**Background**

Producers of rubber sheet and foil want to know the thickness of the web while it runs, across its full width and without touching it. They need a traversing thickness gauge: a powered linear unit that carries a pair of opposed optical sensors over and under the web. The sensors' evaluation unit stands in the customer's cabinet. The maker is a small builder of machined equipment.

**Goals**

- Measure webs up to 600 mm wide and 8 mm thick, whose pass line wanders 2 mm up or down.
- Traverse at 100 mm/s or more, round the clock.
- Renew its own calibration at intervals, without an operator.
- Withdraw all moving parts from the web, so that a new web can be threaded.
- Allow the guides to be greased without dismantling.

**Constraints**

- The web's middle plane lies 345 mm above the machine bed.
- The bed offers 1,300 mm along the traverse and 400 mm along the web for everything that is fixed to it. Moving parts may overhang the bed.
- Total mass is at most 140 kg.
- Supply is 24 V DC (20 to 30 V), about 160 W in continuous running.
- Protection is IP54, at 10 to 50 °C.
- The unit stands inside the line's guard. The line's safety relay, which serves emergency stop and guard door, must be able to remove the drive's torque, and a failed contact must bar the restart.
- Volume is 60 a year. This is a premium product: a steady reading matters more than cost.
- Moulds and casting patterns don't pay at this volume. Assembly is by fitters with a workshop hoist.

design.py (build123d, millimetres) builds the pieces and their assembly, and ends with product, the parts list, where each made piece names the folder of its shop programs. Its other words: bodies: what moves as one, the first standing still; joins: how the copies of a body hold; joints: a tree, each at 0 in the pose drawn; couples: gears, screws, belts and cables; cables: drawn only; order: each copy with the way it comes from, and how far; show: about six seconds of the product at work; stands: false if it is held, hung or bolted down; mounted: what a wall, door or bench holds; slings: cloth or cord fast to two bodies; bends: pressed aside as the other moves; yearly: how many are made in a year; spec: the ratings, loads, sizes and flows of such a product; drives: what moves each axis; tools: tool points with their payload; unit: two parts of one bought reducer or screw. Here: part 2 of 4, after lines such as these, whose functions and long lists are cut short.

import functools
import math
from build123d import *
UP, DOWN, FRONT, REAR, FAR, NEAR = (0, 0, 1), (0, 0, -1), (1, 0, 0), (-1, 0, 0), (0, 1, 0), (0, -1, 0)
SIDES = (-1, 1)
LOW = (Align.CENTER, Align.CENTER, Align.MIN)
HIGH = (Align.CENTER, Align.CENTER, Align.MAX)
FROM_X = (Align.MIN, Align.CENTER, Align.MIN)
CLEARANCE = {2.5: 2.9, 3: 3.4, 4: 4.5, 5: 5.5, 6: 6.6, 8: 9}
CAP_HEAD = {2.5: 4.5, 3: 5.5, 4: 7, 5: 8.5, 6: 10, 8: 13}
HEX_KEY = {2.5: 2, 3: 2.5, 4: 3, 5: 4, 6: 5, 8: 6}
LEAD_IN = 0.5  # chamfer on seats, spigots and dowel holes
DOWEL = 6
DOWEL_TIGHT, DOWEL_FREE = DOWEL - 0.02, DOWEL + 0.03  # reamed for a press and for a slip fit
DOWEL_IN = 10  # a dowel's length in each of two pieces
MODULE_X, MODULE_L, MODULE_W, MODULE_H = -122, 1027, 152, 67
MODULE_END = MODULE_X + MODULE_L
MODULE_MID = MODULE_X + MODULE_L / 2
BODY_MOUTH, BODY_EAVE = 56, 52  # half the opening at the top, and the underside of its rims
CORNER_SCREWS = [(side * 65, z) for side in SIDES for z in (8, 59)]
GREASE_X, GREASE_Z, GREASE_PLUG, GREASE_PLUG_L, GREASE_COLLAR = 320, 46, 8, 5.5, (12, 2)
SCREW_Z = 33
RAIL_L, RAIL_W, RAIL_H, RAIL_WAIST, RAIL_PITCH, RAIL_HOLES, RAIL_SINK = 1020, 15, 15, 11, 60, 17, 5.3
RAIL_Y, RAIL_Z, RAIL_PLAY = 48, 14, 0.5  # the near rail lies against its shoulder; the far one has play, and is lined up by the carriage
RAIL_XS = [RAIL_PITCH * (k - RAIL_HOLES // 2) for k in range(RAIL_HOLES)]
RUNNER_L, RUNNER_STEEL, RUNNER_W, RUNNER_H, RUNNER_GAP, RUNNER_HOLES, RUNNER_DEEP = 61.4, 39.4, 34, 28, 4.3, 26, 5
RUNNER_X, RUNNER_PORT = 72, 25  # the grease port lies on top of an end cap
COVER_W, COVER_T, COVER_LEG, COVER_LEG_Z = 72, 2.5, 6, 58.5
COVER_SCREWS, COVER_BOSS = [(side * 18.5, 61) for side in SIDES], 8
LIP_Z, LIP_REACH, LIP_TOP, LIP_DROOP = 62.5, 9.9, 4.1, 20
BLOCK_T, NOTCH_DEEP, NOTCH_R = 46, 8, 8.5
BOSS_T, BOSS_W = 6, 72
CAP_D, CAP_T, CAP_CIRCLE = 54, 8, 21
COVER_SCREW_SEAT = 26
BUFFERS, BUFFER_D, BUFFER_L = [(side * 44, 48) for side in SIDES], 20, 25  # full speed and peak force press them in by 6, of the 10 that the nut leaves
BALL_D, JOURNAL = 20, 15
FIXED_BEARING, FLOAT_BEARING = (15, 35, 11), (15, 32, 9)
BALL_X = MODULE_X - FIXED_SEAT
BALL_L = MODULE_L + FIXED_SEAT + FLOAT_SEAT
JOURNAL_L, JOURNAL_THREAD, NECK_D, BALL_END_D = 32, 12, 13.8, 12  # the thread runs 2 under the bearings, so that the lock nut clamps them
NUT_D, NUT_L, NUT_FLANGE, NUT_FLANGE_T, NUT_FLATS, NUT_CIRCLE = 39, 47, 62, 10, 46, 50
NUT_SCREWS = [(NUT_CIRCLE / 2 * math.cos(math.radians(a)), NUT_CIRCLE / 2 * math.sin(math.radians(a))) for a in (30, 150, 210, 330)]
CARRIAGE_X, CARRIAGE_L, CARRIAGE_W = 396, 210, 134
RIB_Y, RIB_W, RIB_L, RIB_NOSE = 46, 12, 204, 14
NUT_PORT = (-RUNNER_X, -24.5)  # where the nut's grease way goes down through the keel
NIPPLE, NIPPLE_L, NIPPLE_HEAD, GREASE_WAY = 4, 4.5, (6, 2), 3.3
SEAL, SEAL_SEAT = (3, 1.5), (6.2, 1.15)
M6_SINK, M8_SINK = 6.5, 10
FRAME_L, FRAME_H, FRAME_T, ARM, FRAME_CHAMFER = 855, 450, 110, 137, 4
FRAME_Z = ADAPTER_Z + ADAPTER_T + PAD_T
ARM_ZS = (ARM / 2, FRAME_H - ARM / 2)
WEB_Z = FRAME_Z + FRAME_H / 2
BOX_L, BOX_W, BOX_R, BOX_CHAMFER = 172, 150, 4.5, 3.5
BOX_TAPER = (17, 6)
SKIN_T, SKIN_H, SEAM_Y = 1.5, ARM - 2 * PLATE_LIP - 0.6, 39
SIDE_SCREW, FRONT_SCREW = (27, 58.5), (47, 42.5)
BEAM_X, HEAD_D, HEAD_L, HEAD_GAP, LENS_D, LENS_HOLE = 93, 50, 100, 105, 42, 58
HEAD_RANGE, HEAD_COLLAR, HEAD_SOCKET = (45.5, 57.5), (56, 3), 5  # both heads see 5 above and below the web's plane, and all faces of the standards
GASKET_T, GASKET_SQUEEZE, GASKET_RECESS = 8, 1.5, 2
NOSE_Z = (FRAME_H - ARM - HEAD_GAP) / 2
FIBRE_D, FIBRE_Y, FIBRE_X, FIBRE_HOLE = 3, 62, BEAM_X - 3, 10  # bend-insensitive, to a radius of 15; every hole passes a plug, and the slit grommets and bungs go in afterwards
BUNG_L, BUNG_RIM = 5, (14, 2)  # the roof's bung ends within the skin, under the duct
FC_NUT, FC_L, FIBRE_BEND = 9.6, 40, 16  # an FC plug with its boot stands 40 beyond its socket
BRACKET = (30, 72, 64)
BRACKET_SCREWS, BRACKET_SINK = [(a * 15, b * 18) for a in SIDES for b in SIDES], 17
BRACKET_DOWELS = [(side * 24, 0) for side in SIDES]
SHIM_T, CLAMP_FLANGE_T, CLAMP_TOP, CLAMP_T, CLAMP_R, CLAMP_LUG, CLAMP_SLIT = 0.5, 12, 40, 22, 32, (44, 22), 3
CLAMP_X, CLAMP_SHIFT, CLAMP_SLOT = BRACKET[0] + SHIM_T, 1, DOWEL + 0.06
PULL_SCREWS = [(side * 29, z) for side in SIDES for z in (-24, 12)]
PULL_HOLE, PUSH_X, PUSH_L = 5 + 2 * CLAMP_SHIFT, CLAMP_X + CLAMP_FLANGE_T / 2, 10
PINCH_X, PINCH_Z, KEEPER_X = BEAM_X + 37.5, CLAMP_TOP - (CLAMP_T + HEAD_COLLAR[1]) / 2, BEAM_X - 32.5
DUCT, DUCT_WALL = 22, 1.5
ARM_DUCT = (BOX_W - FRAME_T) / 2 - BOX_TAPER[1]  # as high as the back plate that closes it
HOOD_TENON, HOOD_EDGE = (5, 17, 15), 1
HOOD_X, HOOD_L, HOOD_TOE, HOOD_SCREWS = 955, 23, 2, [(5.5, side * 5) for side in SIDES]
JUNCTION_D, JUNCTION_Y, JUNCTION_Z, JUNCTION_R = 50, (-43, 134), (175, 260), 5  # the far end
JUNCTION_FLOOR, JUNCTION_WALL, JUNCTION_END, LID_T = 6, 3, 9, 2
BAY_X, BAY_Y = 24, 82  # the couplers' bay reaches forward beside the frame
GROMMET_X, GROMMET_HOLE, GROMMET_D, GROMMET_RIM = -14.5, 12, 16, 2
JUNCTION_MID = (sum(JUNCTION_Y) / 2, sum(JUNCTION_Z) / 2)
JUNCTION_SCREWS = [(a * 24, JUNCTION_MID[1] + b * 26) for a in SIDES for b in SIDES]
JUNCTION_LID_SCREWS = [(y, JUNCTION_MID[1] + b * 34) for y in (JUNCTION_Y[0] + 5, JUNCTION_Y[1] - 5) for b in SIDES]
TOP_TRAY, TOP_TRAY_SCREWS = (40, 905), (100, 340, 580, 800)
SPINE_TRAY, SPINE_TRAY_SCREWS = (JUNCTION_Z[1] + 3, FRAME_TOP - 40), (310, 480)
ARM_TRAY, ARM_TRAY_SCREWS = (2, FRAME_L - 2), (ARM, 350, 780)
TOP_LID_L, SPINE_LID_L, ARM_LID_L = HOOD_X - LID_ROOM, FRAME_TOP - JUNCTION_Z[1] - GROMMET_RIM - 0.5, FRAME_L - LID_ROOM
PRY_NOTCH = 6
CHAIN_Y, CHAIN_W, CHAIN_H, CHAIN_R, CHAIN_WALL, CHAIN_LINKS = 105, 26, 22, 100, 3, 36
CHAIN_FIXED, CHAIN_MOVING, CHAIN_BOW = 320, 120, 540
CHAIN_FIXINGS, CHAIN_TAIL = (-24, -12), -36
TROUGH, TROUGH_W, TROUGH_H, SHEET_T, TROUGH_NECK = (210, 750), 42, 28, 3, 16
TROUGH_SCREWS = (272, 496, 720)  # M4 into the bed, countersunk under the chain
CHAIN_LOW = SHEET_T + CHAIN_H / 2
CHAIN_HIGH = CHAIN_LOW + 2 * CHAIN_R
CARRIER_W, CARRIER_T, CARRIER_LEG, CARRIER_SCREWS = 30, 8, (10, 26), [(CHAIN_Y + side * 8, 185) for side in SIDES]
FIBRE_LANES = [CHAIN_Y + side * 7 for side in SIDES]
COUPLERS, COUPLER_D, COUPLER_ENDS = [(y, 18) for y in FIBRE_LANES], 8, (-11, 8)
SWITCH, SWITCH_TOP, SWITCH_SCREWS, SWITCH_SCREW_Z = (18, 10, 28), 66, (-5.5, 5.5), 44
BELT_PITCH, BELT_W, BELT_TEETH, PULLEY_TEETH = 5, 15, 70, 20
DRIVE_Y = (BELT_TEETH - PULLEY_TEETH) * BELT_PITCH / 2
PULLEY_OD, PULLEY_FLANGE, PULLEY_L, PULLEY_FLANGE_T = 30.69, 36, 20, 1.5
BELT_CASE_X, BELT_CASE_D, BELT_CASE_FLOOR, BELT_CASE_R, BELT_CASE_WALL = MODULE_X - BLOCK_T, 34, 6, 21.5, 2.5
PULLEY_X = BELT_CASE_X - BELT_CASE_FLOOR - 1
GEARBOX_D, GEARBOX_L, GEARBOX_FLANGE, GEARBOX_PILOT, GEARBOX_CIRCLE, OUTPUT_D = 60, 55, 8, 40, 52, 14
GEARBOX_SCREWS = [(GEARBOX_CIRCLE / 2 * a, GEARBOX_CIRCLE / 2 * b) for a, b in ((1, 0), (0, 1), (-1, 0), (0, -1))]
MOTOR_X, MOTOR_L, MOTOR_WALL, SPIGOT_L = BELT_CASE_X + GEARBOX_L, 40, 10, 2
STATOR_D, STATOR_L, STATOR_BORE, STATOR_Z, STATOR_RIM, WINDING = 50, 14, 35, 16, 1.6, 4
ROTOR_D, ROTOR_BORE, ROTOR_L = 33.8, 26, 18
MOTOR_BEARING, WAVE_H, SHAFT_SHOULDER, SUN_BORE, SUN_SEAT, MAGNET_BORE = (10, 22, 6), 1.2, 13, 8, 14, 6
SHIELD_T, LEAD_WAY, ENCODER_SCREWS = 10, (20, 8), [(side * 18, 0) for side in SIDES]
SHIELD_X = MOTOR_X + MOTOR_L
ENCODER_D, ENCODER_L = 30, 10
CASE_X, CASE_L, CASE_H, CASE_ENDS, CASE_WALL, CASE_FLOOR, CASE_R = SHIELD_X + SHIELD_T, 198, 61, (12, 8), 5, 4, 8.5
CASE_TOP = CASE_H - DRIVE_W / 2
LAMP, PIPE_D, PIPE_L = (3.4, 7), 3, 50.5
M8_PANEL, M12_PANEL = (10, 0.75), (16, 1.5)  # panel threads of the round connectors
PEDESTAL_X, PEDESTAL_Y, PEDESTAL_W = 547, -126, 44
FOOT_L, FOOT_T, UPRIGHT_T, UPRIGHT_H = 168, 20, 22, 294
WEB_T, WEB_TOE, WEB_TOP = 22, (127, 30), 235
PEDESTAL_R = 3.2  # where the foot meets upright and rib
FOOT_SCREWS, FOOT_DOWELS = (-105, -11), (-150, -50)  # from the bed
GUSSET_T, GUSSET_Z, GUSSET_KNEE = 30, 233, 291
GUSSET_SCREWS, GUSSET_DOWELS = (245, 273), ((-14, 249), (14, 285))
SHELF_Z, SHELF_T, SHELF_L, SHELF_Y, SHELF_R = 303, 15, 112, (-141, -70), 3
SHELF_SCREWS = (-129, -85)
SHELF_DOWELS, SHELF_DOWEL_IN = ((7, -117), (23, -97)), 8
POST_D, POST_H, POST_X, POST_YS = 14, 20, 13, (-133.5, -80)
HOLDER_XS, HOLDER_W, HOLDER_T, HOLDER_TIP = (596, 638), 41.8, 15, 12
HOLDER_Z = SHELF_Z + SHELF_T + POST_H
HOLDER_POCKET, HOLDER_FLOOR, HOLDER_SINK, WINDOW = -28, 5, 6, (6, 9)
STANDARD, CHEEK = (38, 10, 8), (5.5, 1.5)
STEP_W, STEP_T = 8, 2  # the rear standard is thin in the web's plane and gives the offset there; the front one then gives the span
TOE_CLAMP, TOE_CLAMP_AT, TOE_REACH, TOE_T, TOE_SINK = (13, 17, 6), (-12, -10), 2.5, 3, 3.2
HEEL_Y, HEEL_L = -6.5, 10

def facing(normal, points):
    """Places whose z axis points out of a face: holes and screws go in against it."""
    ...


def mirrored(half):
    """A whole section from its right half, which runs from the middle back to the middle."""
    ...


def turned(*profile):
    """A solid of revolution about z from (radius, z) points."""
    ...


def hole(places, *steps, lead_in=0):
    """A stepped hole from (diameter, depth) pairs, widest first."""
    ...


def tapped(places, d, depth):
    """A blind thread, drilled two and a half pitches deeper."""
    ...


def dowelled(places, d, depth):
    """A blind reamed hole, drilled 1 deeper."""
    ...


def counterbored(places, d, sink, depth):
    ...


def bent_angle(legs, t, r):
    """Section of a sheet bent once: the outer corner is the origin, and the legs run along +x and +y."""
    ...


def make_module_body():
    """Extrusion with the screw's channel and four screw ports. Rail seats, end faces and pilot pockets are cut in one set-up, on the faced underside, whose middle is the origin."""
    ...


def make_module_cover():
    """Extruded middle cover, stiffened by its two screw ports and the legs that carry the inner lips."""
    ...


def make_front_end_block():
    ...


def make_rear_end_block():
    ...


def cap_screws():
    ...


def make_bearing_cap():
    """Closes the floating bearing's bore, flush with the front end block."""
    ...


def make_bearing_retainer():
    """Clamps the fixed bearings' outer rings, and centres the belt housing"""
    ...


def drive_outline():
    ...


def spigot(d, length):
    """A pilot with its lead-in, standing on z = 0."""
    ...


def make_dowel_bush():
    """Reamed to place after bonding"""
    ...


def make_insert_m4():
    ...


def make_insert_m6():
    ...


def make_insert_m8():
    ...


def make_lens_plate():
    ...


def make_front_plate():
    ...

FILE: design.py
def make_side_cover():
    """Wraps round a front corner of a box. The origin is that corner, at half height."""
    with BuildPart() as cover:
        extrude(bent_angle((BOX_W / 2 - SEAM_Y, BOX_L - BOX_TAPER[0]), SKIN_T, BOX_R - SKIN_T), amount=SKIN_H / 2, both=True)
        hole(facing(REAR, [(0, BOX_L - SIDE_SCREW[0], way * SIDE_SCREW[1]) for way in SIDES]), (CLEARANCE[4] + 0.3, SKIN_T))
        hole(facing(NEAR, [(BOX_W / 2 - FRONT_SCREW[0], 0, way * FRONT_SCREW[1]) for way in SIDES]), (CLEARANCE[4] + 0.3, SKIN_T))
    return cover.part


def make_lens_gasket():
    """Foam that closes the gap round a barrel without loading it."""
    with BuildPart() as gasket:
        Cylinder(LENS_HOLE / 2 - 0.05, GASKET_T, align=LOW)
        Cylinder(HEAD_D / 2 - GASKET_SQUEEZE, GASKET_T, align=LOW, mode=Mode.SUBTRACT)
    return gasket.part


def bracket_outline():
    with BuildSketch(Plane.YZ) as outline:
        RectangleRounded(BRACKET[1], BRACKET[2], 5)
    return outline.sketch


def make_head_bracket():
    """Stainless seat for the clamp; one pair of dowels places it on the arm's tip, and another guides the clamp"""
    with BuildPart() as bracket:
        extrude(bracket_outline(), amount=BRACKET[0])
        counterbored(facing(FRONT, [(BRACKET[0], y, z) for y, z in BRACKET_SCREWS]), 6, BRACKET_SINK, BRACKET[0])
        tapped(facing(FRONT, [(BRACKET[0], y, z) for y, z in PULL_SCREWS]), 5, 13)
        for normal, x in ((REAR, 0), (FRONT, BRACKET[0])):
            dowelled(facing(normal, [(x, y, z) for y, z in BRACKET_DOWELS]), DOWEL_TIGHT, DOWEL_IN)
    return bracket.part


def make_setting_shim():
    """Its thickness is picked once, to bring the two beams together along x"""
    with BuildPart() as shim:
        extrude(bracket_outline(), amount=SHIM_T)
        hole(facing(FRONT, [(SHIM_T, y, z) for y, z in PULL_SCREWS]), (CLEARANCE[5], SHIM_T))
        hole(facing(FRONT, [(SHIM_T, y, z) for y, z in BRACKET_DOWELS]), (CLEARANCE[6], SHIM_T))
    return shim.part


def make_head_clamp():
    """Slit collar with a seat for the head's own collar. The flange lies flat on the shim, and two opposed push screws slide it along y on the bracket's dowels"""
    root, half, (lug_l, lug_w) = CLAMP_X + CLAMP_FLANGE_T, BRACKET[1] / 2, CLAMP_LUG
    with BuildPart() as clamp:
        with Locations((CLAMP_X, 0, -BRACKET[2] / 2)):
            Box(CLAMP_FLANGE_T, BRACKET[1], BRACKET[2] / 2 + CLAMP_TOP, align=FROM_X)
        with BuildSketch(Plane.XY.offset(CLAMP_TOP)) as collar:
            Polygon((root, -half), (BEAM_X, -CLAMP_R), (BEAM_X, CLAMP_R), (root, half), align=None)
            with Locations((BEAM_X, 0)):
                Circle(CLAMP_R)
                Rectangle(lug_l, lug_w, align=(Align.MIN, Align.CENTER))
            fillet([v for v in collar.vertices() if abs(abs(v.Y) - lug_w / 2) < 0.1 and v.X < BEAM_X + CLAMP_R], 4.5)
        extrude(amount=-CLAMP_T)
        hole([Pos(BEAM_X, 0, CLAMP_TOP)], (HEAD_COLLAR[0] + 0.4, HEAD_COLLAR[1]))
        hole([Pos(BEAM_X, 0, CLAMP_TOP - HEAD_COLLAR[1])], (HEAD_D + 0.02, CLAMP_T - HEAD_COLLAR[1]), lead_in=LEAD_IN)  # H7 for the barrel
        with Locations((BEAM_X, 0, CLAMP_TOP - CLAMP_T)):
            Box(lug_l, CLAMP_SLIT, CLAMP_T, align=FROM_X, mode=Mode.SUBTRACT)
        hole(facing(NEAR, [(PINCH_X, -lug_w / 2, PINCH_Z)]), (CLEARANCE[5], lug_w / 2), (5, lug_w))
        tapped([Pos(KEEPER_X, 0, CLAMP_TOP)], 4, 9)
        hole(facing(REAR, [(CLAMP_X, y, z) for y, z in PULL_SCREWS]), (PULL_HOLE, CLAMP_FLANGE_T))
        with BuildSketch(Plane.YZ.offset(CLAMP_X)):
            with Locations(*BRACKET_DOWELS):
                SlotCenterToCenter(2 * CLAMP_SHIFT, CLAMP_SLOT)
        extrude(amount=CLAMP_FLANGE_T, mode=Mode.SUBTRACT)
        for side, (y, z) in zip(SIDES, BRACKET_DOWELS):
            hole(facing((0, side, 0), [(PUSH_X, side * half, z)]), (4, half - abs(y)))
    return clamp.part


# Ducts, junction box and chain fittings. A duct runs along its own x and stands on z = 0.


def tray_section():
    """A shallow channel with a hook along each side, ramped both ways."""
    side = DUCT / 2 - DUCT_WALL - 1
    return mirrored([(0, 0), (side, 0), (side, 3.6), (side + 0.9, 4.2), (side + 0.9, 4.6), (side - 0.2, 6.5), (side - DUCT_WALL, 6.5), (side - DUCT_WALL, DUCT_WALL), (0, DUCT_WALL)])


def lid_section(height):
    """Its barbs snap 0.7 behind the tray's hooks, and it peels off from one end."""
    side, inner = DUCT / 2, DUCT / 2 - DUCT_WALL
    return mirrored([(0, height - DUCT_WALL), (inner, height - DUCT_WALL), (inner, 4.2), (inner - 0.8, 3.65), (inner - 0.8, 2.4), (inner, 0), (side, 0), (side, height - 0.6), (side - 0.6, height), (0, height)])


def duct_tray(span, screws):
    with BuildPart() as tray:
        with BuildSketch(Plane.YZ):
            Polygon(*tray_section(), align=None)
        extrude(amount=span[1] - span[0], dir=FRONT)
        hole(facing(UP, [(x - span[0], 0, DUCT_WALL) for x in screws]), (CLEARANCE[4], DUCT_WALL))
    return tray.part


def duct_lid(length, height, mitred):
    """Its foot runs from x = 0 to the length; a mitre at the start reaches out over the frame's corner."""
    with BuildPart() as lid:
        with BuildSketch(Plane.YZ.offset(length)):
            Polygon(*lid_section(height), align=None)
        extrude(amount=length + DUCT, dir=REAR)
        split(bisect_by=Plane(origin=(0, 0, 0), z_dir=(1, 0, 1 if mitred else 0)), keep=Keep.TOP)
    return lid.part


def make_top_duct_tray():
    return duct_tray(TOP_TRAY, TOP_TRAY_SCREWS)


def make_spine_duct_tray():
    return duct_tray(SPINE_TRAY, SPINE_TRAY_SCREWS)


def make_arm_duct_tray():
    return duct_tray(ARM_TRAY, ARM_TRAY_SCREWS)


def make_top_duct_lid():
    return duct_lid(TOP_LID_L, DUCT, True)


def make_spine_duct_lid():
    return duct_lid(SPINE_LID_L, DUCT, True)


def make_arm_duct_lid():
    """Both ends face walls, so the front one has a notch for a screwdriver."""
    with BuildPart() as lid:
        add(duct_lid(ARM_LID_L, ARM_DUCT, False))
        hole([Pos(ARM_LID_L, 0, ARM_DUCT)], (PRY_NOTCH, DUCT_WALL))
    return lid.part


def make_cable_hood():
    """Sloped end of the top duct, with a tenon that enters the lid."""
    with BuildPart() as hood:
        with BuildSketch(Plane.XZ):
            Polygon((0, 0), (HOOD_L, 0), (HOOD_L, HOOD_TOE), (HOOD_EDGE, DUCT), (0, DUCT), align=None)
        extrude(amount=DUCT / 2, both=True)
        chamfer([edge for edge in hood.faces().filter_by(Axis.Y).edges() if edge.length > HOOD_L + 1], HOOD_EDGE)
        Box(*HOOD_TENON, align=(Align.MAX, Align.CENTER, Align.MIN))
        fillet(hood.edges().filter_by(Axis.Y).sort_by_distance((0, 0, HOOD_TENON[2]))[0], 4.2)
        tapped(facing(DOWN, [(x, y, 0) for x, y in HOOD_SCREWS]), 3, 8)
    return hood.part


def junction_outline(near=JUNCTION_Y[0], walls=(0, 0, 0), r=JUNCTION_R):
    """The box's outline from a near edge on, or what lies inside its near, far, and upper and lower walls."""
    near, far = near + walls[0], JUNCTION_Y[1] - walls[1]
    with BuildSketch(Plane.YZ) as outline:
        with Locations(((near + far) / 2, JUNCTION_MID[1])):
            RectangleRounded(far - near, JUNCTION_Z[1] - JUNCTION_Z[0] - 2 * walls[2], r)
    return outline.sketch


def make_junction_box():
    """Behind the spine: the heads' fibres end here on two couplers, so that the chain's fibres can be changed by themselves. The bay gives plug and bend their room."""
    deep = JUNCTION_D - LID_T
    with BuildPart() as box:
        extrude(junction_outline(), amount=-deep)
        extrude(junction_outline(BAY_Y), amount=BAY_X)
        for near, wall, floor in ((JUNCTION_Y[0], JUNCTION_END, 0), (BAY_Y, JUNCTION_WALL, BAY_X)):
            extrude(Pos(floor - JUNCTION_FLOOR, 0, 0) * junction_outline(near, (wall, JUNCTION_END, JUNCTION_WALL), 6.5), amount=-deep - floor, mode=Mode.SUBTRACT)
        hole(facing(FRONT, [(0, y, z) for y, z in JUNCTION_SCREWS]), (CLEARANCE[4], JUNCTION_FLOOR))
        hole(facing(FRONT, [(BAY_X, y, z) for y, z in CARRIER_SCREWS]), (4, JUNCTION_FLOOR))
        hole(facing(FRONT, [(0, FIBRE_Y, FRAME_Z + ARM_ZS[0])]), (GROMMET_D + 1, JUNCTION_FLOOR - JUNCTION_WALL), (GROMMET_HOLE, JUNCTION_FLOOR))
        hole(facing(FRONT, [(BAY_X, y, CHAIN_HIGH) for y in FIBRE_LANES]), (COUPLER_D, JUNCTION_FLOOR))
        hole(facing(UP, [(GROMMET_X, 0, JUNCTION_Z[1])]), (GROMMET_HOLE, JUNCTION_WALL))
        tapped(facing(REAR, [(-deep, y, z) for y, z in JUNCTION_LID_SCREWS]), 3, 8)
    return box.part


def make_junction_lid():
    with BuildPart() as lid:
        extrude(junction_outline(), amount=LID_T)
        hole(facing(REAR, [(0, y, z) for y, z in JUNCTION_LID_SCREWS]), (CLEARANCE[3], LID_T))
    return lid.part


def make_chain_carrier():
    """Angle on the junction box that drives the chain's moving end. The origin is its outer corner"""
    top, reach = CHAIN_HIGH - CHAIN_H / 2, CHAIN_MOVING - BAY_X
    with BuildPart() as carrier:
        for length, depth in ((reach, CARRIER_T), CARRIER_LEG):
            Box(length, CARRIER_W, depth, align=(Align.MIN, Align.CENTER, Align.MAX))
        hole(facing(REAR, [(0, y - CHAIN_Y, z - top) for y, z in CARRIER_SCREWS]), (CLEARANCE[4], CARRIER_LEG[0]))
        hole(facing(UP, [(reach + x, 0, 0) for x in CHAIN_FIXINGS]), (4, CARRIER_T))
    return carrier.part


def make_chain_trough():
    """Guides the chain's lower run on the bed; an upstand at its rear end holds the fibre couplers"""
    length, flat = TROUGH[1] - TROUGH[0], TROUGH_W - 4 * SHEET_T
    with BuildPart() as trough:
        for side in SIDES:
            wall = Plane(origin=(TROUGH_NECK, side * TROUGH_W / 2, 0), x_dir=(0, -side, 0), z_dir=(-side, 0, 0))
            extrude(wall * bent_angle((TROUGH_W / 2, TROUGH_H), SHEET_T, SHEET_T), amount=length - TROUGH_NECK, dir=FRONT)
        extrude(Plane.XZ * bent_angle((TROUGH_NECK, TROUGH_H), SHEET_T, SHEET_T), amount=flat / 2, both=True)
        hole(facing(REAR, [(0, y - CHAIN_Y, z) for y, z in COUPLERS]), (COUPLER_D + 0.2, SHEET_T))
        hole(facing(UP, [(CHAIN_FIXED + x - TROUGH[0], 0, SHEET_T) for x in CHAIN_FIXINGS]), (4, SHEET_T))
        hole(facing(UP, [(x - TROUGH[0], 0, SHEET_T) for x in TROUGH_SCREWS]), (CLEARANCE[4], SHEET_T), lead_in=CLEARANCE[4] / 2)
    return trough.part


# The pedestal and its reference holders


def make_pedestal():
    """Foot, upright and tapered rib in one piece. The origin lies under the middle of the upright's front face."""
    with BuildPart() as pedestal:
        with BuildSketch(Plane.XZ) as outline:
            Polygon((0, 0), (0, UPRIGHT_H), (-UPRIGHT_T, UPRIGHT_H), (-UPRIGHT_T, FOOT_T), (-FOOT_L, FOOT_T), (-FOOT_L, 0), align=None)
            fillet(outline.vertices().sort_by_distance((-UPRIGHT_T, FOOT_T, 0))[0], PEDESTAL_R)
        extrude(amount=PEDESTAL_W / 2, both=True)
        with BuildSketch(Plane.XZ) as web:
            Polygon((-UPRIGHT_T, 0), (-UPRIGHT_T, WEB_TOP), (-WEB_TOE[0], WEB_TOE[1]), (-WEB_TOE[0], FOOT_T), (-FOOT_L, FOOT_T), (-FOOT_L, 0), align=None)
            fillet(web.vertices().sort_by_distance((-WEB_TOE[0], FOOT_T, 0))[0], PEDESTAL_R)
        extrude(amount=WEB_T / 2, both=True)
        counterbored(facing(REAR, [(-UPRIGHT_T, 0, z) for z in GUSSET_SCREWS]), 8, M8_SINK - 1, UPRIGHT_T)
        hole(facing(REAR, [(-UPRIGHT_T, y, z) for y, z in GUSSET_DOWELS]), (DOWEL_TIGHT, UPRIGHT_T), lead_in=LEAD_IN)
        tapped(facing(DOWN, [(x, 0, 0) for x in FOOT_SCREWS]), 8, 16)
        hole(facing(DOWN, [(x, 0, 0) for x in FOOT_DOWELS]), (DOWEL_FREE, 12), lead_in=LEAD_IN)
    return pedestal.part


def make_gusset():
    """Screwed and dowelled to the upright's front, it leans out toward the frame under the shelf. It has the pedestal's origin."""
    reach = SHELF_Y[1] - PEDESTAL_Y
    with BuildPart() as gusset:
        with BuildSketch(Plane.YZ):
            Polygon((-PEDESTAL_W / 2, GUSSET_Z), (PEDESTAL_W / 2, GUSSET_Z), (reach, GUSSET_KNEE), (reach, SHELF_Z), (-PEDESTAL_W / 2, SHELF_Z), align=None)
        extrude(amount=GUSSET_T)
        tapped(facing(REAR, [(0, 0, z) for z in GUSSET_SCREWS]), 8, 20)
        dowelled(facing(REAR, [(0, y, z) for y, z in GUSSET_DOWELS]), DOWEL_FREE, DOWEL_IN)
        tapped(facing(UP, [(GUSSET_T / 2, y - PEDESTAL_Y, SHELF_Z) for y in SHELF_SCREWS]), 6, 14)
        dowelled(facing(UP, [(x, y - PEDESTAL_Y, SHELF_Z) for x, y in SHELF_DOWELS]), DOWEL_FREE, SHELF_DOWEL_IN + 1)
    return gusset.part


def post_places():
    return [(x + side * POST_X, y) for x in HOLDER_XS for side in SIDES for y in POST_YS]


def make_shelf():
    """Its origin lies under its rear edge, in the frame's middle plane."""
    with BuildPart() as shelf:
        with BuildSketch():
            with Locations((SHELF_L / 2, sum(SHELF_Y) / 2)):
                RectangleRounded(SHELF_L, SHELF_Y[1] - SHELF_Y[0], SHELF_R)
        extrude(amount=SHELF_T)
        counterbored(facing(UP, [(GUSSET_T / 2, y, SHELF_T) for y in SHELF_SCREWS]), 6, M6_SINK, SHELF_T)
        hole(facing(UP, [(x - PEDESTAL_X, y, SHELF_T) for x, y in post_places()]), (5, SHELF_T))
        dowelled(facing(DOWN, [(x, y, 0) for x, y in SHELF_DOWELS]), DOWEL_TIGHT, SHELF_DOWEL_IN)
    return shelf.part


def make_post():
    with BuildPart() as post:
        Cylinder(POST_D / 2, POST_H, align=LOW)
        chamfer(post.edges().filter_by(GeomType.CIRCLE), LEAD_IN)
        hole([Pos(0, 0, POST_H)], (CLEARANCE[5], POST_H))
    return post.part


def make_reference_holder():
    """Reaches into the throat with one standard against its end lip, over a window for the lower beam."""
    with BuildPart() as holder:
        with BuildSketch() as outline:
            with Locations((0, SHELF_Y[0])):
                Rectangle(HOLDER_W, HOLDER_TIP - SHELF_Y[0], align=(Align.CENTER, Align.MIN))
            fillet(outline.vertices().group_by(Axis.Y)[0], SHELF_R)
        extrude(amount=HOLDER_T)
        with Locations((0, HOLDER_POCKET, HOLDER_FLOOR)):
            Box(HOLDER_W, STANDARD[1] / 2 - HOLDER_POCKET, HOLDER_T, align=(Align.CENTER, Align.MIN, Align.MIN), mode=Mode.SUBTRACT)
        cheek = (HOLDER_W - STANDARD[0]) / 2 - 0.1
        with Locations(*[(side * (HOLDER_W - cheek) / 2, (CHEEK[0] - STANDARD[1]) / 2, HOLDER_FLOOR) for side in SIDES]):  # side stops
            Box(cheek, *CHEEK, align=LOW)
        counterbored(facing(UP, [(side * POST_X, y, HOLDER_T) for side in SIDES for y in POST_YS]), 5, HOLDER_SINK, HOLDER_T)
        hole([Pos(WINDOW[0], 0, HOLDER_FLOOR)], (WINDOW[1], HOLDER_FLOOR))
        hole([Pos(*TOE_CLAMP_AT, HOLDER_FLOOR)], (3, HOLDER_FLOOR))
    return holder.part


def make_toe_clamp():
    """Its screw draws the toe down on the standard's top, z = 0. The heel screw sets it level on any standard from 3 to 9 thick."""
    width, length, height = TOE_CLAMP
    edge = -STANDARD[1] / 2 - TOE_CLAMP_AT[1]
    toe, under = edge + TOE_REACH, TOE_T - height
    with BuildPart() as clamp:
        with BuildSketch(Plane.YZ):
            Polygon((toe - length, under), (edge - 0.3, under), (edge - 0.3, 0), (toe, 0), (toe, TOE_T), (toe - length, TOE_T), align=None)
        extrude(amount=width / 2, both=True)
        counterbored([Pos(0, 0, TOE_T)], 3, TOE_SINK, height)
        hole([Pos(0, HEEL_Y, TOE_T)], (3, height))
    return clamp.part


# Bought parts. Screws, keys, bearings, rails, ball nut, belt and pulleys have their standard sizes.


def hex_socket(z, key, deep):
    with BuildSketch(Plane.XY.offset(z)) as socket:
        RegularPolygon(key / 2, 6, major_radius=False)
    extrude(socket.sketch, amount=-deep, mode=Mode.SUBTRACT)


@functools.cache
def cap_screw(d, length):
    """ISO 4762"""
    r, head, c = d / 2, CAP_HEAD[d] / 2, d / 10
    with BuildPart() as screw:
        add(turned((0, -length), (r - c, -length), (r, c - length), (r, 0), (head, 0), (head, d - c), (head - c, d), (0, d)))
        hex_socket(d, HEX_KEY[d], 0.55 * d)
    return screw.part


@functools.cache
def button_screw(d, length):
    """ISO 7380"""
    r, head, high, c = d / 2, 0.95 * d, 0.55 * d, d / 10
    with BuildPart() as screw:
        with BuildSketch(Plane.XZ):
            with BuildLine():
                Polyline((0.4 * d, high), (0, high), (0, -length), (r - c, -length), (r, c - length), (r, 0), (head, 0), (head, 0.08 * d))
                RadiusArc((head, 0.08 * d), (0.4 * d, high), -1.1 * d)
            make_face()
        revolve(axis=Axis.Z)
        hex_socket(high, {3: 2, 4: 2.5, 5: 3}[d], 0.35 * d)
    return screw.part


@functools.cache
def set_screw(d, length, key):
    """ISO 4026"""
    r, c = d / 2, 0.12 * d
    with BuildPart() as screw:
        add(turned((0, -length), (r - c, -length), (r, c - length), (r, 0), (0, 0)))
        hex_socket(0, key, min(3.5, 0.4 * length))
    return screw.part


def make_grease_plug():
    """Its collar tightens on the body's outside, z = 0, and its thread ends within the wall"""
    r, collar, high = GREASE_PLUG / 2, GREASE_COLLAR[0] / 2, GREASE_COLLAR[1]
    with BuildPart() as plug:
        add(turned((0, -GREASE_PLUG_L), (r - 0.6, -GREASE_PLUG_L), (r, 0.6 - GREASE_PLUG_L), (r, 0), (collar, 0), (collar, high - 0.4), (collar - 0.4, high), (0, high)))
        hex_socket(high, 4, 4)
    return plug.part


def make_grease_nipple():
    """DIN 3405 funnel type, with its ball check valve"""
    r, (flats, high) = NIPPLE / 2, NIPPLE_HEAD
    with BuildPart() as nipple:
        with BuildSketch():
            RegularPolygon(flats / 2, 6, major_radius=False)
        extrude(amount=high)
        add(turned((0, -NIPPLE_L), (r - 0.4, -NIPPLE_L), (r, 0.4 - NIPPLE_L), (r, 0), (0, 0)))
        hole([Pos(0, 0, high)], (1.5, high + NIPPLE_L), lead_in=1.4)
    return nipple.part


def make_grease_seal():
    """O-ring; its middle plane is z = 0"""
    with BuildPart() as seal:
        Torus(sum(SEAL) / 2, SEAL[1] / 2)
    return seal.part


def make_stud():
    """Self-clinching M4 x 10; its head sinks flush into the sheet at z = 0"""
    return turned((0, 0), (2, 0), (2, 9.5), (1.5, 10), (0, 10))


def make_nut():
    """ISO 4032 M4"""
    with BuildPart() as nut:
        with BuildSketch():
            RegularPolygon(3.5, 6, major_radius=False)
        extrude(amount=3.2)
        add(turned((2, 0), (3.5, 0), (4.2, 0.5), (4.2, 2.7), (3.5, 3.2), (2, 3.2)), mode=Mode.INTERSECT)
    return nut.part


def ring(bore, outside, width):
    return turned((bore / 2, 0), (outside / 2, 0), (outside / 2, width), (bore / 2, width))


def dowel(length):
    """ISO 2338"""
    r = DOWEL / 2
    return turned((0, 0), (r - 0.6, 0), (r, 0.6), (r, length - 0.6), (r - 0.6, length), (0, length))


def inner_ring(size):
    bore, outside, width = size
    r, land = bore / 2, (bore + 0.32 * (outside - bore)) / 2
    return turned((r, 0.3), (r + 0.3, 0), (land, 0), (land, width), (r + 0.3, width), (r, width - 0.3))


def outer_ring(size):
    """With the balls and seals, which are not drawn"""
    bore, outside, width = size
    inner, r = (bore + 0.32 * (outside - bore)) / 2 + 0.1, outside / 2
    return turned((inner, 0), (r - 0.3, 0), (r, 0.3), (r, width - 0.3), (r - 0.3, width), (inner, width))


def make_lock_nut():
    """Slotted bearing lock nut M15 x 1; its collar bears on the inner ring only"""
    with BuildPart() as nut:
        add(turned((JOURNAL / 2, 0), (10, 0), (10, 1), (12.5, 1), (12.5, 8), (JOURNAL / 2, 8)))
        with Locations((0, 0, 3)):
            with PolarLocations(12.5, 4):
                Box(4, 4, 5, align=LOW, mode=Mode.SUBTRACT)
    return nut.part


def make_circlip():
    """DIN 471 15 x 1"""
    groove, lug, back, gap, wide = 7.15, 3.6, 2.2, 3.3, 3.4
    with BuildPart() as clip:
        with BuildSketch():
            with Locations((0, 0.2 * back)):
                Circle(groove + 0.8 * back)
            with Locations(*[(side * (gap + wide) / 2, -0.6 * groove) for side in SIDES]):
                Rectangle(wide, groove + lug, align=(Align.CENTER, Align.MAX))
            Circle(groove + lug, mode=Mode.INTERSECT)
            Circle(groove, mode=Mode.SUBTRACT)
            Rectangle(gap, groove + 2 * lug, align=(Align.CENTER, Align.MAX), mode=Mode.SUBTRACT)
            with Locations(*[(side * (gap + wide) / 2, -8.4) for side in SIDES]):
                Circle(0.85, mode=Mode.SUBTRACT)
        extrude(amount=1)
    return clip.part


def make_wave_washer():
    def wave(radius):
        rise, turns = (WAVE_H - 0.3) / 2, [math.radians(10 * k) for k in range(36)]
        return Edge.make_spline([(radius * math.cos(a), radius * math.sin(a), rise + rise * math.cos(3 * a)) for a in turns], periodic=True)

    with BuildPart() as washer:
        extrude(Face.make_surface_from_curves(wave(8.9), wave(10.8)), amount=0.3, dir=UP)
    return washer.part


def rail_bar(length, play):
    w, waist, h = RAIL_W / 2 + play, RAIL_WAIST / 2 + play, RAIL_H
    with BuildPart() as bar:
        with BuildSketch(Plane.YZ):
            Polygon(*mirrored([(0, -play), (w, -play), (w, h * 0.45), (waist, h * 0.58), (waist, h * 0.68), (w, h * 0.8), (w, h * 0.95 + play), (w - h * 0.05, h + play), (0, h + play)]), align=None)
        extrude(amount=length / 2, both=True)
    return bar.part


def make_rail():
    with BuildPart() as rail:
        add(rail_bar(RAIL_L, 0))
        hole(facing(UP, [(x, 0, RAIL_H) for x in RAIL_XS]), (7.5, RAIL_SINK), (CLEARANCE[4], RAIL_H))
    return rail.part


def make_runner_block():
    with BuildPart() as block:
        with Locations((0, 0, RUNNER_GAP)):
            Box(RUNNER_STEEL, RUNNER_W, RUNNER_H - RUNNER_GAP, align=LOW)
            chamfer(block.edges().filter_by(Axis.X).group_by(Axis.Z)[-1], 0.5)
            Box(RUNNER_L, RUNNER_W - 1, RUNNER_H - RUNNER_GAP - 1.2, align=LOW)  # end caps with their wipers
        with Locations((RUNNER_PORT, 0, RUNNER_H)):  # the top port's adapter
            Cylinder(4, 2, align=HIGH)
        hole([Pos(RUNNER_PORT, 0, RUNNER_H)], (2, 6))
        add(rail_bar(RUNNER_L, 0.03), mode=Mode.SUBTRACT)
        hole(facing(UP, [(a * RUNNER_HOLES / 2, b * RUNNER_HOLES / 2, RUNNER_H) for a in SIDES for b in SIDES]), (4, RUNNER_DEEP))
    return block.part


KEY_L, KEYS = 16, {BALL_END_D: (4, 2.5, 1.8), OUTPUT_D: (5, 3, 2.3)}  # DIN 6885: width, depth in the shaft, depth in the hub
CENTRE_THREAD = {BALL_END_D: 4, OUTPUT_D: 5}  # DIN 332 D
STUB_L = PULLEY_L - 0.5  # the end screw's washer clamps the pulley, not the shaft


def key_place(d, shoulder):
    return Plane(origin=(0, d / 2 - KEYS[d][1], shoulder - PULLEY_L / 2), x_dir=UP, z_dir=FAR).location


def key(d):
    with BuildPart() as part:
        with BuildSketch():
            SlotOverall(KEY_L, KEYS[d][0])
        extrude(amount=KEYS[d][0])
    return part.part


def pulley_stub(d, shoulder):
    """A shaft end below z = shoulder, with its keyway and centre thread."""
    with BuildPart() as stub:
        add(turned((0, shoulder), (d / 2, shoulder), (d / 2, shoulder - STUB_L + LEAD_IN), (d / 2 - LEAD_IN, shoulder - STUB_L), (0, shoulder - STUB_L)))
        with Locations(key_place(d, shoulder)):
            add(key(d), mode=Mode.SUBTRACT)
        hole(facing(DOWN, [(0, 0, shoulder - STUB_L)]), (CENTRE_THREAD[d], 12))
    return stub.part

def make_ball_screw():
    """z = 0 is the shoulder at the fixed bearings"""
    r, j, shoulder, groove = BALL_D / 2, JOURNAL / 2, PULLEY_X - BALL_X, BALL_L + FLOAT_BEARING[2]
    with BuildPart() as screw:
        add(turned((0, shoulder), (NECK_D / 2, shoulder), (NECK_D / 2, -JOURNAL_L), (j, -JOURNAL_L), (j, 0), (r - 0.5, 0), (r, 0.5), (r, BALL_L - 0.5), (r - 0.5, BALL_L), (j, BALL_L),
                   (j, groove), (7.15, groove), (7.15, groove + 1.1), (j, groove + 1.1), (j, groove + 3.5), (j - 0.5, groove + 4), (0, groove + 4)))
        add(pulley_stub(BALL_END_D, shoulder))
    return screw.part


def make_ball_nut():
    """The flange's seat is z = 0"""
    with BuildPart() as nut:
        Cylinder(NUT_FLANGE / 2, NUT_FLANGE_T, align=HIGH)
        Box(NUT_FLANGE, NUT_FLATS, NUT_FLANGE_T, align=HIGH, mode=Mode.INTERSECT)
        hole(facing(UP, [(x, y, 0) for x, y in NUT_SCREWS]), (CLEARANCE[5], NUT_FLANGE_T))
        hole([Pos(NUT_PORT[1], 0, 0)], (3, NUT_FLANGE_T / 2))  # grease port
        Cylinder(NUT_D / 2, NUT_L - NUT_FLANGE_T, align=LOW)
        chamfer(nut.edges().filter_by(GeomType.CIRCLE).sort_by(Axis.Z)[-1], 0.8)
        hole([Pos(0, 0, NUT_L - NUT_FLANGE_T)], (BALL_D, NUT_L))
    return nut.part


def make_sealing_lip():
    """Rubber profile with a T-foot; y runs from the wall across the gap. Two close each gap to a slit. Their greased blades slope down, so the carriage's rib meets the tip 2.5 below the root and can only fold it downward."""
    foot = [(0, 0.8), (-1.6, 0.8), (-1.6, 1.4), (-3.2, 1.4), (-3.2, -1.4), (-1.6, -1.4), (-1.6, -0.8), (2, -0.8)]
    flank = RIB_Y - RIB_W / 2 - COVER_W / 2 - 0.1
    tip = LIP_TOP - (LIP_REACH - 3) * math.tan(math.radians(LIP_DROOP))
    lying = [(2, LIP_TOP - 1.2), (2.8, LIP_TOP - 0.9), (LIP_REACH - 0.3, tip - 0.7), (LIP_REACH, tip), (3, LIP_TOP), (0, LIP_TOP)]
    folded = [(2, LIP_TOP - 1.2), (2.8, LIP_TOP - 1.6), (flank - 0.8, LIP_TOP - 7), (flank, LIP_TOP - 7), (flank - 0.2, LIP_TOP - 0.6), (0, LIP_TOP)]
    parted = RIB_L / 2 + abs(CARRIAGE_X - MODULE_MID)
    stations = [(parted, folded), (parted + RIB_NOSE, lying), (MODULE_L / 2, lying)]
    with BuildPart() as lip:
        sections = [(-x, blade) for x, blade in reversed(stations)] + stations
        loft([Face(Wire.make_polygon([(x, y, z) for y, z in foot + blade])) for x, blade in sections], ruled=True)
    return lip.part


def make_buffer():
    r = BUFFER_D / 2
    return turned((0, -10), (2.5, -10), (3, -9.5), (3, 0), (r, 0), (r, BUFFER_L - 3), (r - 2, BUFFER_L), (0, BUFFER_L))


def pulley(d):
    """HTD 5M, keyed; it lies below z = 0"""
    with BuildSketch() as groove:
        Polygon((0.3, 1.63), (-2.16, 1.53), (-2.16, -1.53), (0.3, -1.63), align=None)
        fillet(groove.vertices().sort_by(Axis.X)[:2], 1.48)
    with BuildPart() as wheel:
        with BuildSketch():
            Circle(PULLEY_OD / 2)
            with PolarLocations(PULLEY_OD / 2, PULLEY_TEETH, start_angle=180 / PULLEY_TEETH):
                add(groove.sketch, mode=Mode.SUBTRACT)
        extrude(amount=-PULLEY_L)
        with Locations((0, 0, 0), (0, 0, PULLEY_FLANGE_T - PULLEY_L)):
            Cylinder(PULLEY_FLANGE / 2, PULLEY_FLANGE_T, align=HIGH)
        hole([Location()], (d + 0.02, PULLEY_L), lead_in=0.3)
        Box(KEYS[d][0] + 0.02, d / 2 + KEYS[d][2], PULLEY_L, align=(Align.CENTER, Align.MIN, Align.MAX), mode=Mode.SUBTRACT)
    return wheel.part


def make_belt():
    r = PULLEY_TEETH * BELT_PITCH / (2 * math.pi)

    def point(s, h):  # s along the pitch line from the top of the screw's pulley, h outside it
        half, s = divmod(s, DRIVE_Y + math.pi * r)
        turn = max(s - DRIVE_Y, 0) / r
        x, y = min(s, DRIVE_Y) + (r + h) * math.sin(turn), (r + h) * math.cos(turn)
        return (DRIVE_Y - x, -y) if half else (x, y)

    flank = [(u, -0.572 - depth) for u, depth in ((0.58, 1.942), (1.069, 1.608), (1.436, 0.969), (1.8, 0))]
    tooth = [(-u, h) for u, h in reversed(flank)] + flank
    with BuildPart() as belt:
        with BuildSketch():
            SlotCenterPoint((DRIVE_Y / 2, 0), (DRIVE_Y, 0), 2 * (r + 1.168))
            Polygon(*[point((k + 0.5) * BELT_PITCH + u, h) for k in range(BELT_TEETH) for u, h in tooth][::-1], align=None, mode=Mode.SUBTRACT)
        extrude(amount=BELT_W / 2, both=True)
    return belt.part


CARRIER_DISC = (46, 18, 27)  # planet carrier: diameter, from z, to z


def make_gearbox_case():
    """Size 60 planetary gearbox; z = 0 is its output flange"""
    d, start, end = CARRIER_DISC
    with BuildPart() as case:
        Cylinder(GEARBOX_D / 2, GEARBOX_L, align=LOW)
        extrude(Plane.XY.offset(GEARBOX_L) * drive_outline(), amount=-GEARBOX_FLANGE)
        with Locations(*facing(DOWN, [(0, 0, 0)])):
            add(spigot(GEARBOX_PILOT, 3))
        hole([Pos(0, 0, GEARBOX_L)], (GEARBOX_PILOT, SPIGOT_L + 0.5), (17.1, GEARBOX_L + 3), lead_in=LEAD_IN)
        hole([Pos(0, 0, end + 0.1)], (d + 0.2, end - start + 0.2))
        hole(facing(DOWN, [(x, y, 0) for x, y in GEARBOX_SCREWS]), (5, 8))
    return case.part


def make_gearbox_output():
    d, start, end = CARRIER_DISC
    shoulder = PULLEY_X - BELT_CASE_X
    with BuildPart() as output:
        add(turned((0, shoulder), (8.5, shoulder), (8.5, start), (d / 2, start), (d / 2, end), (0, end)))
        add(pulley_stub(OUTPUT_D, shoulder))
    return output.part


def make_gearbox_sun():
    tip, seat, mouth = CARRIER_DISC[2] + 0.5, GEARBOX_L - SUN_SEAT, GEARBOX_L - 3
    return turned((0, tip), (4, tip), (4, seat - 2), (6.5, seat - 2), (6.5, mouth), (SUN_BORE / 2, mouth), (SUN_BORE / 2, seat), (0, seat))


def make_stator():
    with BuildPart() as stack:
        add(ring(STATOR_BORE, STATOR_D, STATOR_L))
        with PolarLocations(STATOR_BORE / 2, 18):
            Box(2.4, 1.2, STATOR_L, align=LOW, mode=Mode.SUBTRACT)  # slot mouths
    return stack.part


def make_windings():
    outer, inner = STATOR_D - 2 * STATOR_RIM, STATOR_BORE + 2.6
    with BuildPart() as windings:
        with Locations((0, 0, -WINDING), (0, 0, STATOR_L)):
            add(ring(inner, outer, WINDING))
        ends = windings.edges().filter_by(GeomType.CIRCLE).group_by(Axis.Z)
        chamfer(ends[0] + ends[-1], 1.2)
        with Locations((0, 0, -WINDING), (0, 0, STATOR_L + WINDING)):
            with PolarLocations((outer + inner) / 4, 18):
                Box(7, 0.8, 1.5 * WINDING, mode=Mode.SUBTRACT)  # between the coils
    return windings.part


def make_hall_board():
    with BuildPart() as board:
        with Locations((0, 0, STATOR_L + WINDING)):
            add(ring(STATOR_BORE + 0.8, STATOR_D - 4, 1.2))
            Box(STATOR_D, STATOR_D, 9, align=(Align.MAX, Align.CENTER, Align.CENTER), mode=Mode.SUBTRACT)
        with Locations((0, 0, STATOR_L + 0.2)):
            with PolarLocations(STATOR_BORE / 2 + 0.65, 3, start_angle=-12, angular_range=36):
                Box(1, 2.8, WINDING + 0.6, align=LOW)
    return board.part


def make_rotor():
    with BuildPart() as rotor:
        with Locations((0, 0, (STATOR_L - ROTOR_L) / 2)):
            add(ring(ROTOR_BORE, ROTOR_D, ROTOR_L))
            chamfer(rotor.edges().filter_by(GeomType.CIRCLE).group_by(SortBy.RADIUS)[0], 0.3)
            with PolarLocations(ROTOR_D / 2, 20):
                Box(4.3, 0.5, ROTOR_L, align=LOW, mode=Mode.SUBTRACT)  # between the magnets
    return rotor.part


def make_encoder():
    with BuildPart() as encoder:
        Cylinder(ENCODER_D / 2, ENCODER_L, align=LOW)
        with BuildSketch():
            SlotCenterToCenter(2 * ENCODER_SCREWS[1][0], 8)
        extrude(amount=3)
        hole(facing(DOWN, [(0, 0, 0)]), (14, 7.5))
        hole(facing(UP, [(x, y, ENCODER_L) for x, y in ENCODER_SCREWS]), (5.8, ENCODER_L - 3), (CLEARANCE[3], ENCODER_L))
    return encoder.part


def make_encoder_magnet():
    return turned((MAGNET_BORE / 2, 0.5), (6, 0.5), (6, 7), (0, 7), (0, 5), (MAGNET_BORE / 2, 5))


def panel_connector(panel, flange, mate, tail, pins):
    """A round M8 or M12 connector, screwed into a wall whose outside is z = 0."""
    with BuildPart() as shell:
        add(turned((0, -tail), (panel[0] / 2, -tail), (panel[0] / 2, 0), (mate / 2 + 1, 0), (mate / 2 + 1, 6), (0, 6)))
        with BuildSketch():
            RegularPolygon(flange / 2, 6, major_radius=False)
        extrude(amount=3)
        hole([Pos(0, 0, 6)], (mate, 7))
        with Locations((0, 0, -tail)):
            with PolarLocations(mate / 4.5, pins):
                Cylinder(mate / 13, 3, align=HIGH)  # solder cups
    return shell.part


def make_light_pipe():
    """Carries the ready lamp's light through the lid, on whose outside, z = 0, its head is sealed"""
    r = PIPE_D / 2
    return turned((0, -PIPE_L), (r, -PIPE_L), (r, 0), (r + 1, 0), (r + 1, 0.6), (r, 1.3), (0, 1.3))


def make_sensor_plug():
    """Moulded M8 plug of a limit switch's lead; its thread lies below z = 0"""
    return turned((0, -6.5), (4, -6.5), (4, 0), (5, 0), (5, 9), (4.5, 9), (4.5, 20), (2.8, 28), (0, 28))


def make_limit_switch():
    """Inductive, sensing upward; the origin is the middle of its top edge on the module's side"""
    with BuildPart() as switch:
        Box(*SWITCH, align=(Align.CENTER, Align.MIN, Align.MAX))
        chamfer(switch.edges().filter_by(Axis.Z).group_by(Axis.Y)[-1], 1)
        hole(facing(FAR, [(x, SWITCH[1], SWITCH_SCREW_Z - SWITCH_TOP) for x in SWITCH_SCREWS]), (6, 3), (CLEARANCE[3], SWITCH[1]))
    return switch.part


def make_confocal_head():
    """A passive lens tube; its nose is z = 0, its collar sets its stand-off, and its fibre socket lies at the lower end"""
    r, lens, collar, top, end = HEAD_D / 2, LENS_D / 2, HEAD_COLLAR[0] / 2, CLAMP_TOP - NOSE_Z, -HEAD_L - HEAD_SOCKET
    return turned((0, -4), (lens, -4), (lens, -0.5), (lens + 0.5, 0), (r - 1, 0), (r, -1), (r, top), (collar, top), (collar, top - HEAD_COLLAR[1]), (r, top - HEAD_COLLAR[1]),
                  (r, 2 - HEAD_L), (r - 2, -HEAD_L), (4, -HEAD_L), (4, end), (0, end))


def make_head_lens():
    with BuildPart() as lens:
        with BuildSketch(Plane.XZ):
            with BuildLine():
                Polyline((0, -0.5), (0, -4), (LENS_D / 2, -4), (LENS_D / 2, -2))
                TangentArc((0, -0.5), (LENS_D / 2, -2), tangent=(1, 0))
            make_face()
        revolve(axis=Axis.Z)
    return lens.part


def make_fibre_plug():
    """Keyed FC plug with its boot; its nut takes a socket's M8 x 0.75 below z = 0"""
    return turned((4, -4), (FC_NUT / 2, -4), (FC_NUT / 2, 7), (3.2, 7), (3.2, 14), (2.1, FC_L), (0, FC_L), (0, 0), (4, 0))


def make_fibre_coupler():
    """FC bulkhead adapter; its flange lies above z = 0"""
    with BuildPart() as coupler:
        with BuildSketch():
            RegularPolygon(5, 6, major_radius=False)
        extrude(amount=2)
        with Locations((0, 0, COUPLER_ENDS[0])):
            Cylinder(COUPLER_D / 2, COUPLER_ENDS[1] - COUPLER_ENDS[0], align=LOW)
        hole([Pos(0, 0, COUPLER_ENDS[1])], (2.6, COUPLER_ENDS[1] - COUPLER_ENDS[0]))
    return coupler.part


def make_coupler_nut():
    with BuildPart() as nut:
        with BuildSketch():
            RegularPolygon(5, 6, major_radius=False)
            Circle(COUPLER_D / 2, mode=Mode.SUBTRACT)
        extrude(amount=2)
    return nut.part


def make_grommet():
    """Slit to go round a laid fibre and close on it, for a wall of 3 whose outside is z = 0"""
    with BuildPart() as grommet:
        with Locations((0, 0, 0), (0, 0, -JUNCTION_WALL - GROMMET_RIM)):
            Cylinder(GROMMET_D / 2, GROMMET_RIM, align=LOW)
        fillet(grommet.edges().filter_by(GeomType.CIRCLE), 0.8)
        Cylinder(GROMMET_HOLE / 2, JUNCTION_WALL, align=HIGH)
        hole([Pos(0, 0, GROMMET_RIM)], (FIBRE_D, JUNCTION_WALL + 2 * GROMMET_RIM))
        Box(GROMMET_D, 0.3, GROMMET_D, align=(Align.MIN, Align.CENTER, Align.CENTER), mode=Mode.SUBTRACT)
    return grommet.part


def make_fibre_bung():
    """Slit like the grommets, and pressed into a sensor box's fibre hole from inside; its rim stands on z = 0"""
    with BuildPart() as bung:
        Cylinder(BUNG_RIM[0] / 2, BUNG_RIM[1], align=LOW)
        Cylinder(FIBRE_HOLE / 2, BUNG_L, align=HIGH)
        hole([Pos(0, 0, BUNG_RIM[1])], (FIBRE_D, BUNG_L + BUNG_RIM[1]))
        Box(BUNG_RIM[0], 0.3, 4 * BUNG_L, align=(Align.MIN, Align.CENTER, Align.CENTER), mode=Mode.SUBTRACT)
    return bung.part


def make_energy_chain():
    """Its side bands and cross bars as they lie, with an open bracket at each end; the origin is the centre of its bow."""
    low, high, half = CHAIN_FIXED - CHAIN_BOW, CHAIN_MOVING - CHAIN_BOW, CHAIN_H / 2
    with BuildLine(Plane.XZ) as run:
        Line((low, -CHAIN_R), (0, -CHAIN_R))
        ThreePointArc((0, -CHAIN_R), (CHAIN_R, 0), (0, CHAIN_R))
        Line((0, CHAIN_R), (high, CHAIN_R))
    path, tail = run.wire(), CHAIN_TAIL
    spots = [(k + 0.5) / CHAIN_LINKS for k in range(CHAIN_LINKS)]
    links = [Plane(origin=path @ s, x_dir=path % s, z_dir=FAR).location for s in spots]
    pitch = path.length / CHAIN_LINKS
    with BuildPart() as link:
        with BuildSketch():
            RectangleRounded(pitch - 3, CHAIN_H - 0.6, 2)
        extrude(amount=CHAIN_W / 2, both=True)
        Box(pitch, CHAIN_H - 2 * CHAIN_WALL + 1, CHAIN_W - 2 * CHAIN_WALL, mode=Mode.SUBTRACT)
        with Locations(*[(side * pitch / 2, 0, 0) for side in SIDES]):
            Box(pitch * 0.6, CHAIN_H, CHAIN_W - 2 * CHAIN_WALL, mode=Mode.SUBTRACT)
        with Locations(*[(pitch / 2, 0, side * (CHAIN_W - CHAIN_WALL) / 2) for side in SIDES]):
            Cylinder(half - 3, CHAIN_WALL - 1)  # the knuckle to the next link
    with BuildPart() as chain:
        with Locations(*links):
            add(link.part)
        for x, z in ((low, -CHAIN_R), (high, CHAIN_R)):
            with Locations((x + tail, 0, z - half)):
                Box(3 - tail, CHAIN_W, CHAIN_H, align=FROM_X)
            with Locations((x + tail + 4, 0, z - half + CHAIN_WALL)):
                Box(-1 - tail, CHAIN_W - 2 * CHAIN_WALL, CHAIN_H, align=FROM_X, mode=Mode.SUBTRACT)
            with Locations(*[(x + tail, y - CHAIN_Y, z - FIBRE_D / 2) for y in FIBRE_LANES]):  # the comb that grips the fibres' jackets
                Box(4, FIBRE_D, CHAIN_H, align=FROM_X, mode=Mode.SUBTRACT)
            hole(facing(UP, [(x + dx, 0, z) for dx in CHAIN_FIXINGS]), (CLEARANCE[4], half))
    return chain.part


def make_standard():
    with BuildPart() as block:
        Box(*STANDARD, align=LOW)
        chamfer(block.edges(), 0.3)
    return block.part


def make_stepped_standard():
    """Ground thin from both sides over the holder's window"""
    with BuildPart() as block:
        add(make_standard())
        with Locations(*[(WINDOW[0], 0, WEB_Z - HOLDER_Z - HOLDER_FLOOR + side * (STEP_T + STANDARD[2]) / 2) for side in SIDES]):
            Box(STEP_W, *STANDARD[1:], mode=Mode.SUBTRACT)
    return block.part


BED = Rot(0, 0, -90)


def along_x(x, y=0, z=SCREW_Z):
    """Place of a round part whose own z lies along the traverse."""
    return BED * Pos(x, y, z) * Plane.YZ.location


# Places of the larger groups
MODULE = BED * Pos(MODULE_MID, 0, 0)
BLOCKS = [BED * Pos(MODULE_END, 0, 0), BED * Pos(MODULE_X, 0, 0) * Rot(0, 0, 180)]  # front, rear
CARRIAGE = BED * Pos(CARRIAGE_X, 0, 0)
FRAME = BED * Pos(0, 0, FRAME_Z)
BOXES = [BED * Pos(FRAME_L, 0, FRAME_Z + ARM_ZS[0]), BED * Pos(FRAME_L, 0, FRAME_Z + ARM_ZS[1]) * Rot(180, 0, 0)]  # lower, upper
BELT_CASE = along_x(BELT_CASE_X)
GEARBOX, MOTOR, SHIELD = (along_x(x, DRIVE_Y) for x in (BELT_CASE_X, MOTOR_X, SHIELD_X))
STATOR = MOTOR * Pos(0, 0, STATOR_Z)
ENCODER = SHIELD * Pos(0, 0, SHIELD_T + SPIGOT_L)
CASE = BED * Pos(CASE_X, DRIVE_Y, SCREW_Z)
PEDESTAL = BED * Pos(PEDESTAL_X, PEDESTAL_Y, 0)
HOLDERS = [BED * Pos(x, 0, HOLDER_Z) for x in HOLDER_XS]  # rear, front


def on(place, normal, points):
    return [place * spot for spot in facing(normal, points)]


def duct_place(origin, along, up):
    return BED * Plane(origin=origin, x_dir=along, z_dir=up).location


if __name__ == "__main__":
    lip, rail, runner, buffer, post, side_cover = make_sealing_lip(), make_rail(), make_runner_block(), make_buffer(), make_post(), make_side_cover()
    inserts = {4: make_insert_m4(), 6: make_insert_m6(), 8: make_insert_m8()}
    lens_plate, front_plate, lens_gasket, bracket, clamp = make_lens_plate(), make_front_plate(), make_lens_gasket(), make_head_bracket(), make_head_clamp()
    head, lens, fibre_plug, coupler, coupler_nut = make_confocal_head(), make_head_lens(), make_fibre_plug(), make_fibre_coupler(), make_coupler_nut()
    holder, toe_clamp, switch, sensor_plug = make_reference_holder(), make_toe_clamp(), make_limit_switch(), make_sensor_plug()
    bush, shim, nipple, seal = make_dowel_bush(), make_setting_shim(), make_grease_nipple(), make_grease_seal()
    m8_socket = panel_connector(M8_PANEL, 12, 8, 12, 4)
    fixed_bearings = [along_x(BALL_X - k * FIXED_BEARING[2]) for k in (1, 2)]
    motor_bearings = [MOTOR * Pos(0, 0, MOTOR_WALL - MOTOR_BEARING[2]), SHIELD * Pos(0, 0, -SPIGOT_L)]
    cap = along_x(MODULE_END + BLOCK_T + BOSS_T - CAP_T)
    retainer = along_x(BELT_CASE_X + CAP_T) * Rot(0, 180, 0)
    pulleys = [along_x(PULLEY_X), along_x(PULLEY_X, DRIVE_Y)]
    nut_x, clamp_x, arm_z = CARRIAGE_X - CARRIAGE_L / 2, CLAMP_X + CLAMP_FLANGE_T, FRAME_Z + ARM_ZS[0]
    case_lid = CASE * Pos(0, 0, CASE_TOP)
    fixed_end, moving_end = ([BED * Pos(x + dx, CHAIN_Y, z - CHAIN_H / 2) for dx in CHAIN_FIXINGS] for x, z in ((CHAIN_FIXED, CHAIN_LOW), (CHAIN_MOVING, CHAIN_HIGH)))
    box_couplers, bed_couplers = [along_x(BAY_X, y, CHAIN_HIGH) for y in FIBRE_LANES], [along_x(TROUGH[0] + SHEET_T, y, z) for y, z in COUPLERS]
    toes = [spot * Pos(*TOE_CLAMP_AT, HOLDER_FLOOR + STANDARD[2]) for spot in HOLDERS]
    assembly = Compound(children=[
        MODULE * make_module_body(),  # Module body-1
        MODULE * make_module_cover(),  # Module cover-1
        *[MODULE * Rot(0, 0, turn) * Pos(0, -BODY_MOUTH, LIP_Z) * lip for turn in (0, 180)],  # Sealing lip
        *[MODULE * Rot(0, 0, turn) * Pos(0, COVER_W / 2, LIP_Z) * lip for turn in (0, 180)],  # Sealing lip
        *[MODULE * Pos(0, side * RAIL_Y, RAIL_Z) * rail for side in SIDES],  # Rail
        *[spot * cap_screw(4, 16) for spot in on(MODULE, UP, [(x, side * RAIL_Y, RAIL_Z + RAIL_H - RAIL_SINK) for side in SIDES for x in RAIL_XS])],  # Rail screw
        *[on(BED, (0, side, 0), [(GREASE_X, side * MODULE_W / 2, GREASE_Z)])[0] * make_grease_plug() for side in SIDES],  # Grease plug
        BLOCKS[0] * make_front_end_block(),  # Front end block-1
        BLOCKS[1] * make_rear_end_block(),  # Rear end block-1
        *[spot * cap_screw(8, 55) for block in BLOCKS for spot in on(block, FRONT, [(BLOCK_T - NOTCH_DEEP, y, z) for y, z in CORNER_SCREWS])],  # End block screw
        *[spot * cap_screw(4, 35) for block in BLOCKS for spot in on(block, FRONT, [(COVER_SCREW_SEAT, y, z) for y, z in COVER_SCREWS])],  # Module cover screw
        *[spot * buffer for block in BLOCKS for spot in on(block, REAR, [(0, y, z) for y, z in BUFFERS])],  # Buffer
        along_x(BALL_X) * make_ball_screw(),  # Ball screw-1
        along_x(nut_x) * make_ball_nut(),  # Ball nut-1
        *[spot * inner_ring(FIXED_BEARING) for spot in fixed_bearings],  # Fixed bearing inner ring
        *[spot * outer_ring(FIXED_BEARING) for spot in fixed_bearings],  # Fixed bearing outer ring
        fixed_bearings[1] * Rot(0, 180, 0) * make_lock_nut(),  # Lock nut-1
        retainer * make_bearing_retainer(),  # Bearing retainer-1
        *[retainer * Pos(x, y, CAP_T - 4) * cap_screw(3, 12) for x, y in cap_screws()],  # Retainer screw
        along_x(BALL_X + BALL_L) * inner_ring(FLOAT_BEARING),  # Floating bearing inner ring-1
        along_x(BALL_X + BALL_L) * outer_ring(FLOAT_BEARING),  # Floating bearing outer ring-1
        along_x(BALL_X + BALL_L + FLOAT_BEARING[2]) * make_circlip(),  # Circlip-1
        cap * make_bearing_cap(),  # Bearing cap-1
        *[cap * Pos(x, y, CAP_T - 4) * cap_screw(2.5, 10) for x, y in cap_screws()],  # Cap screw
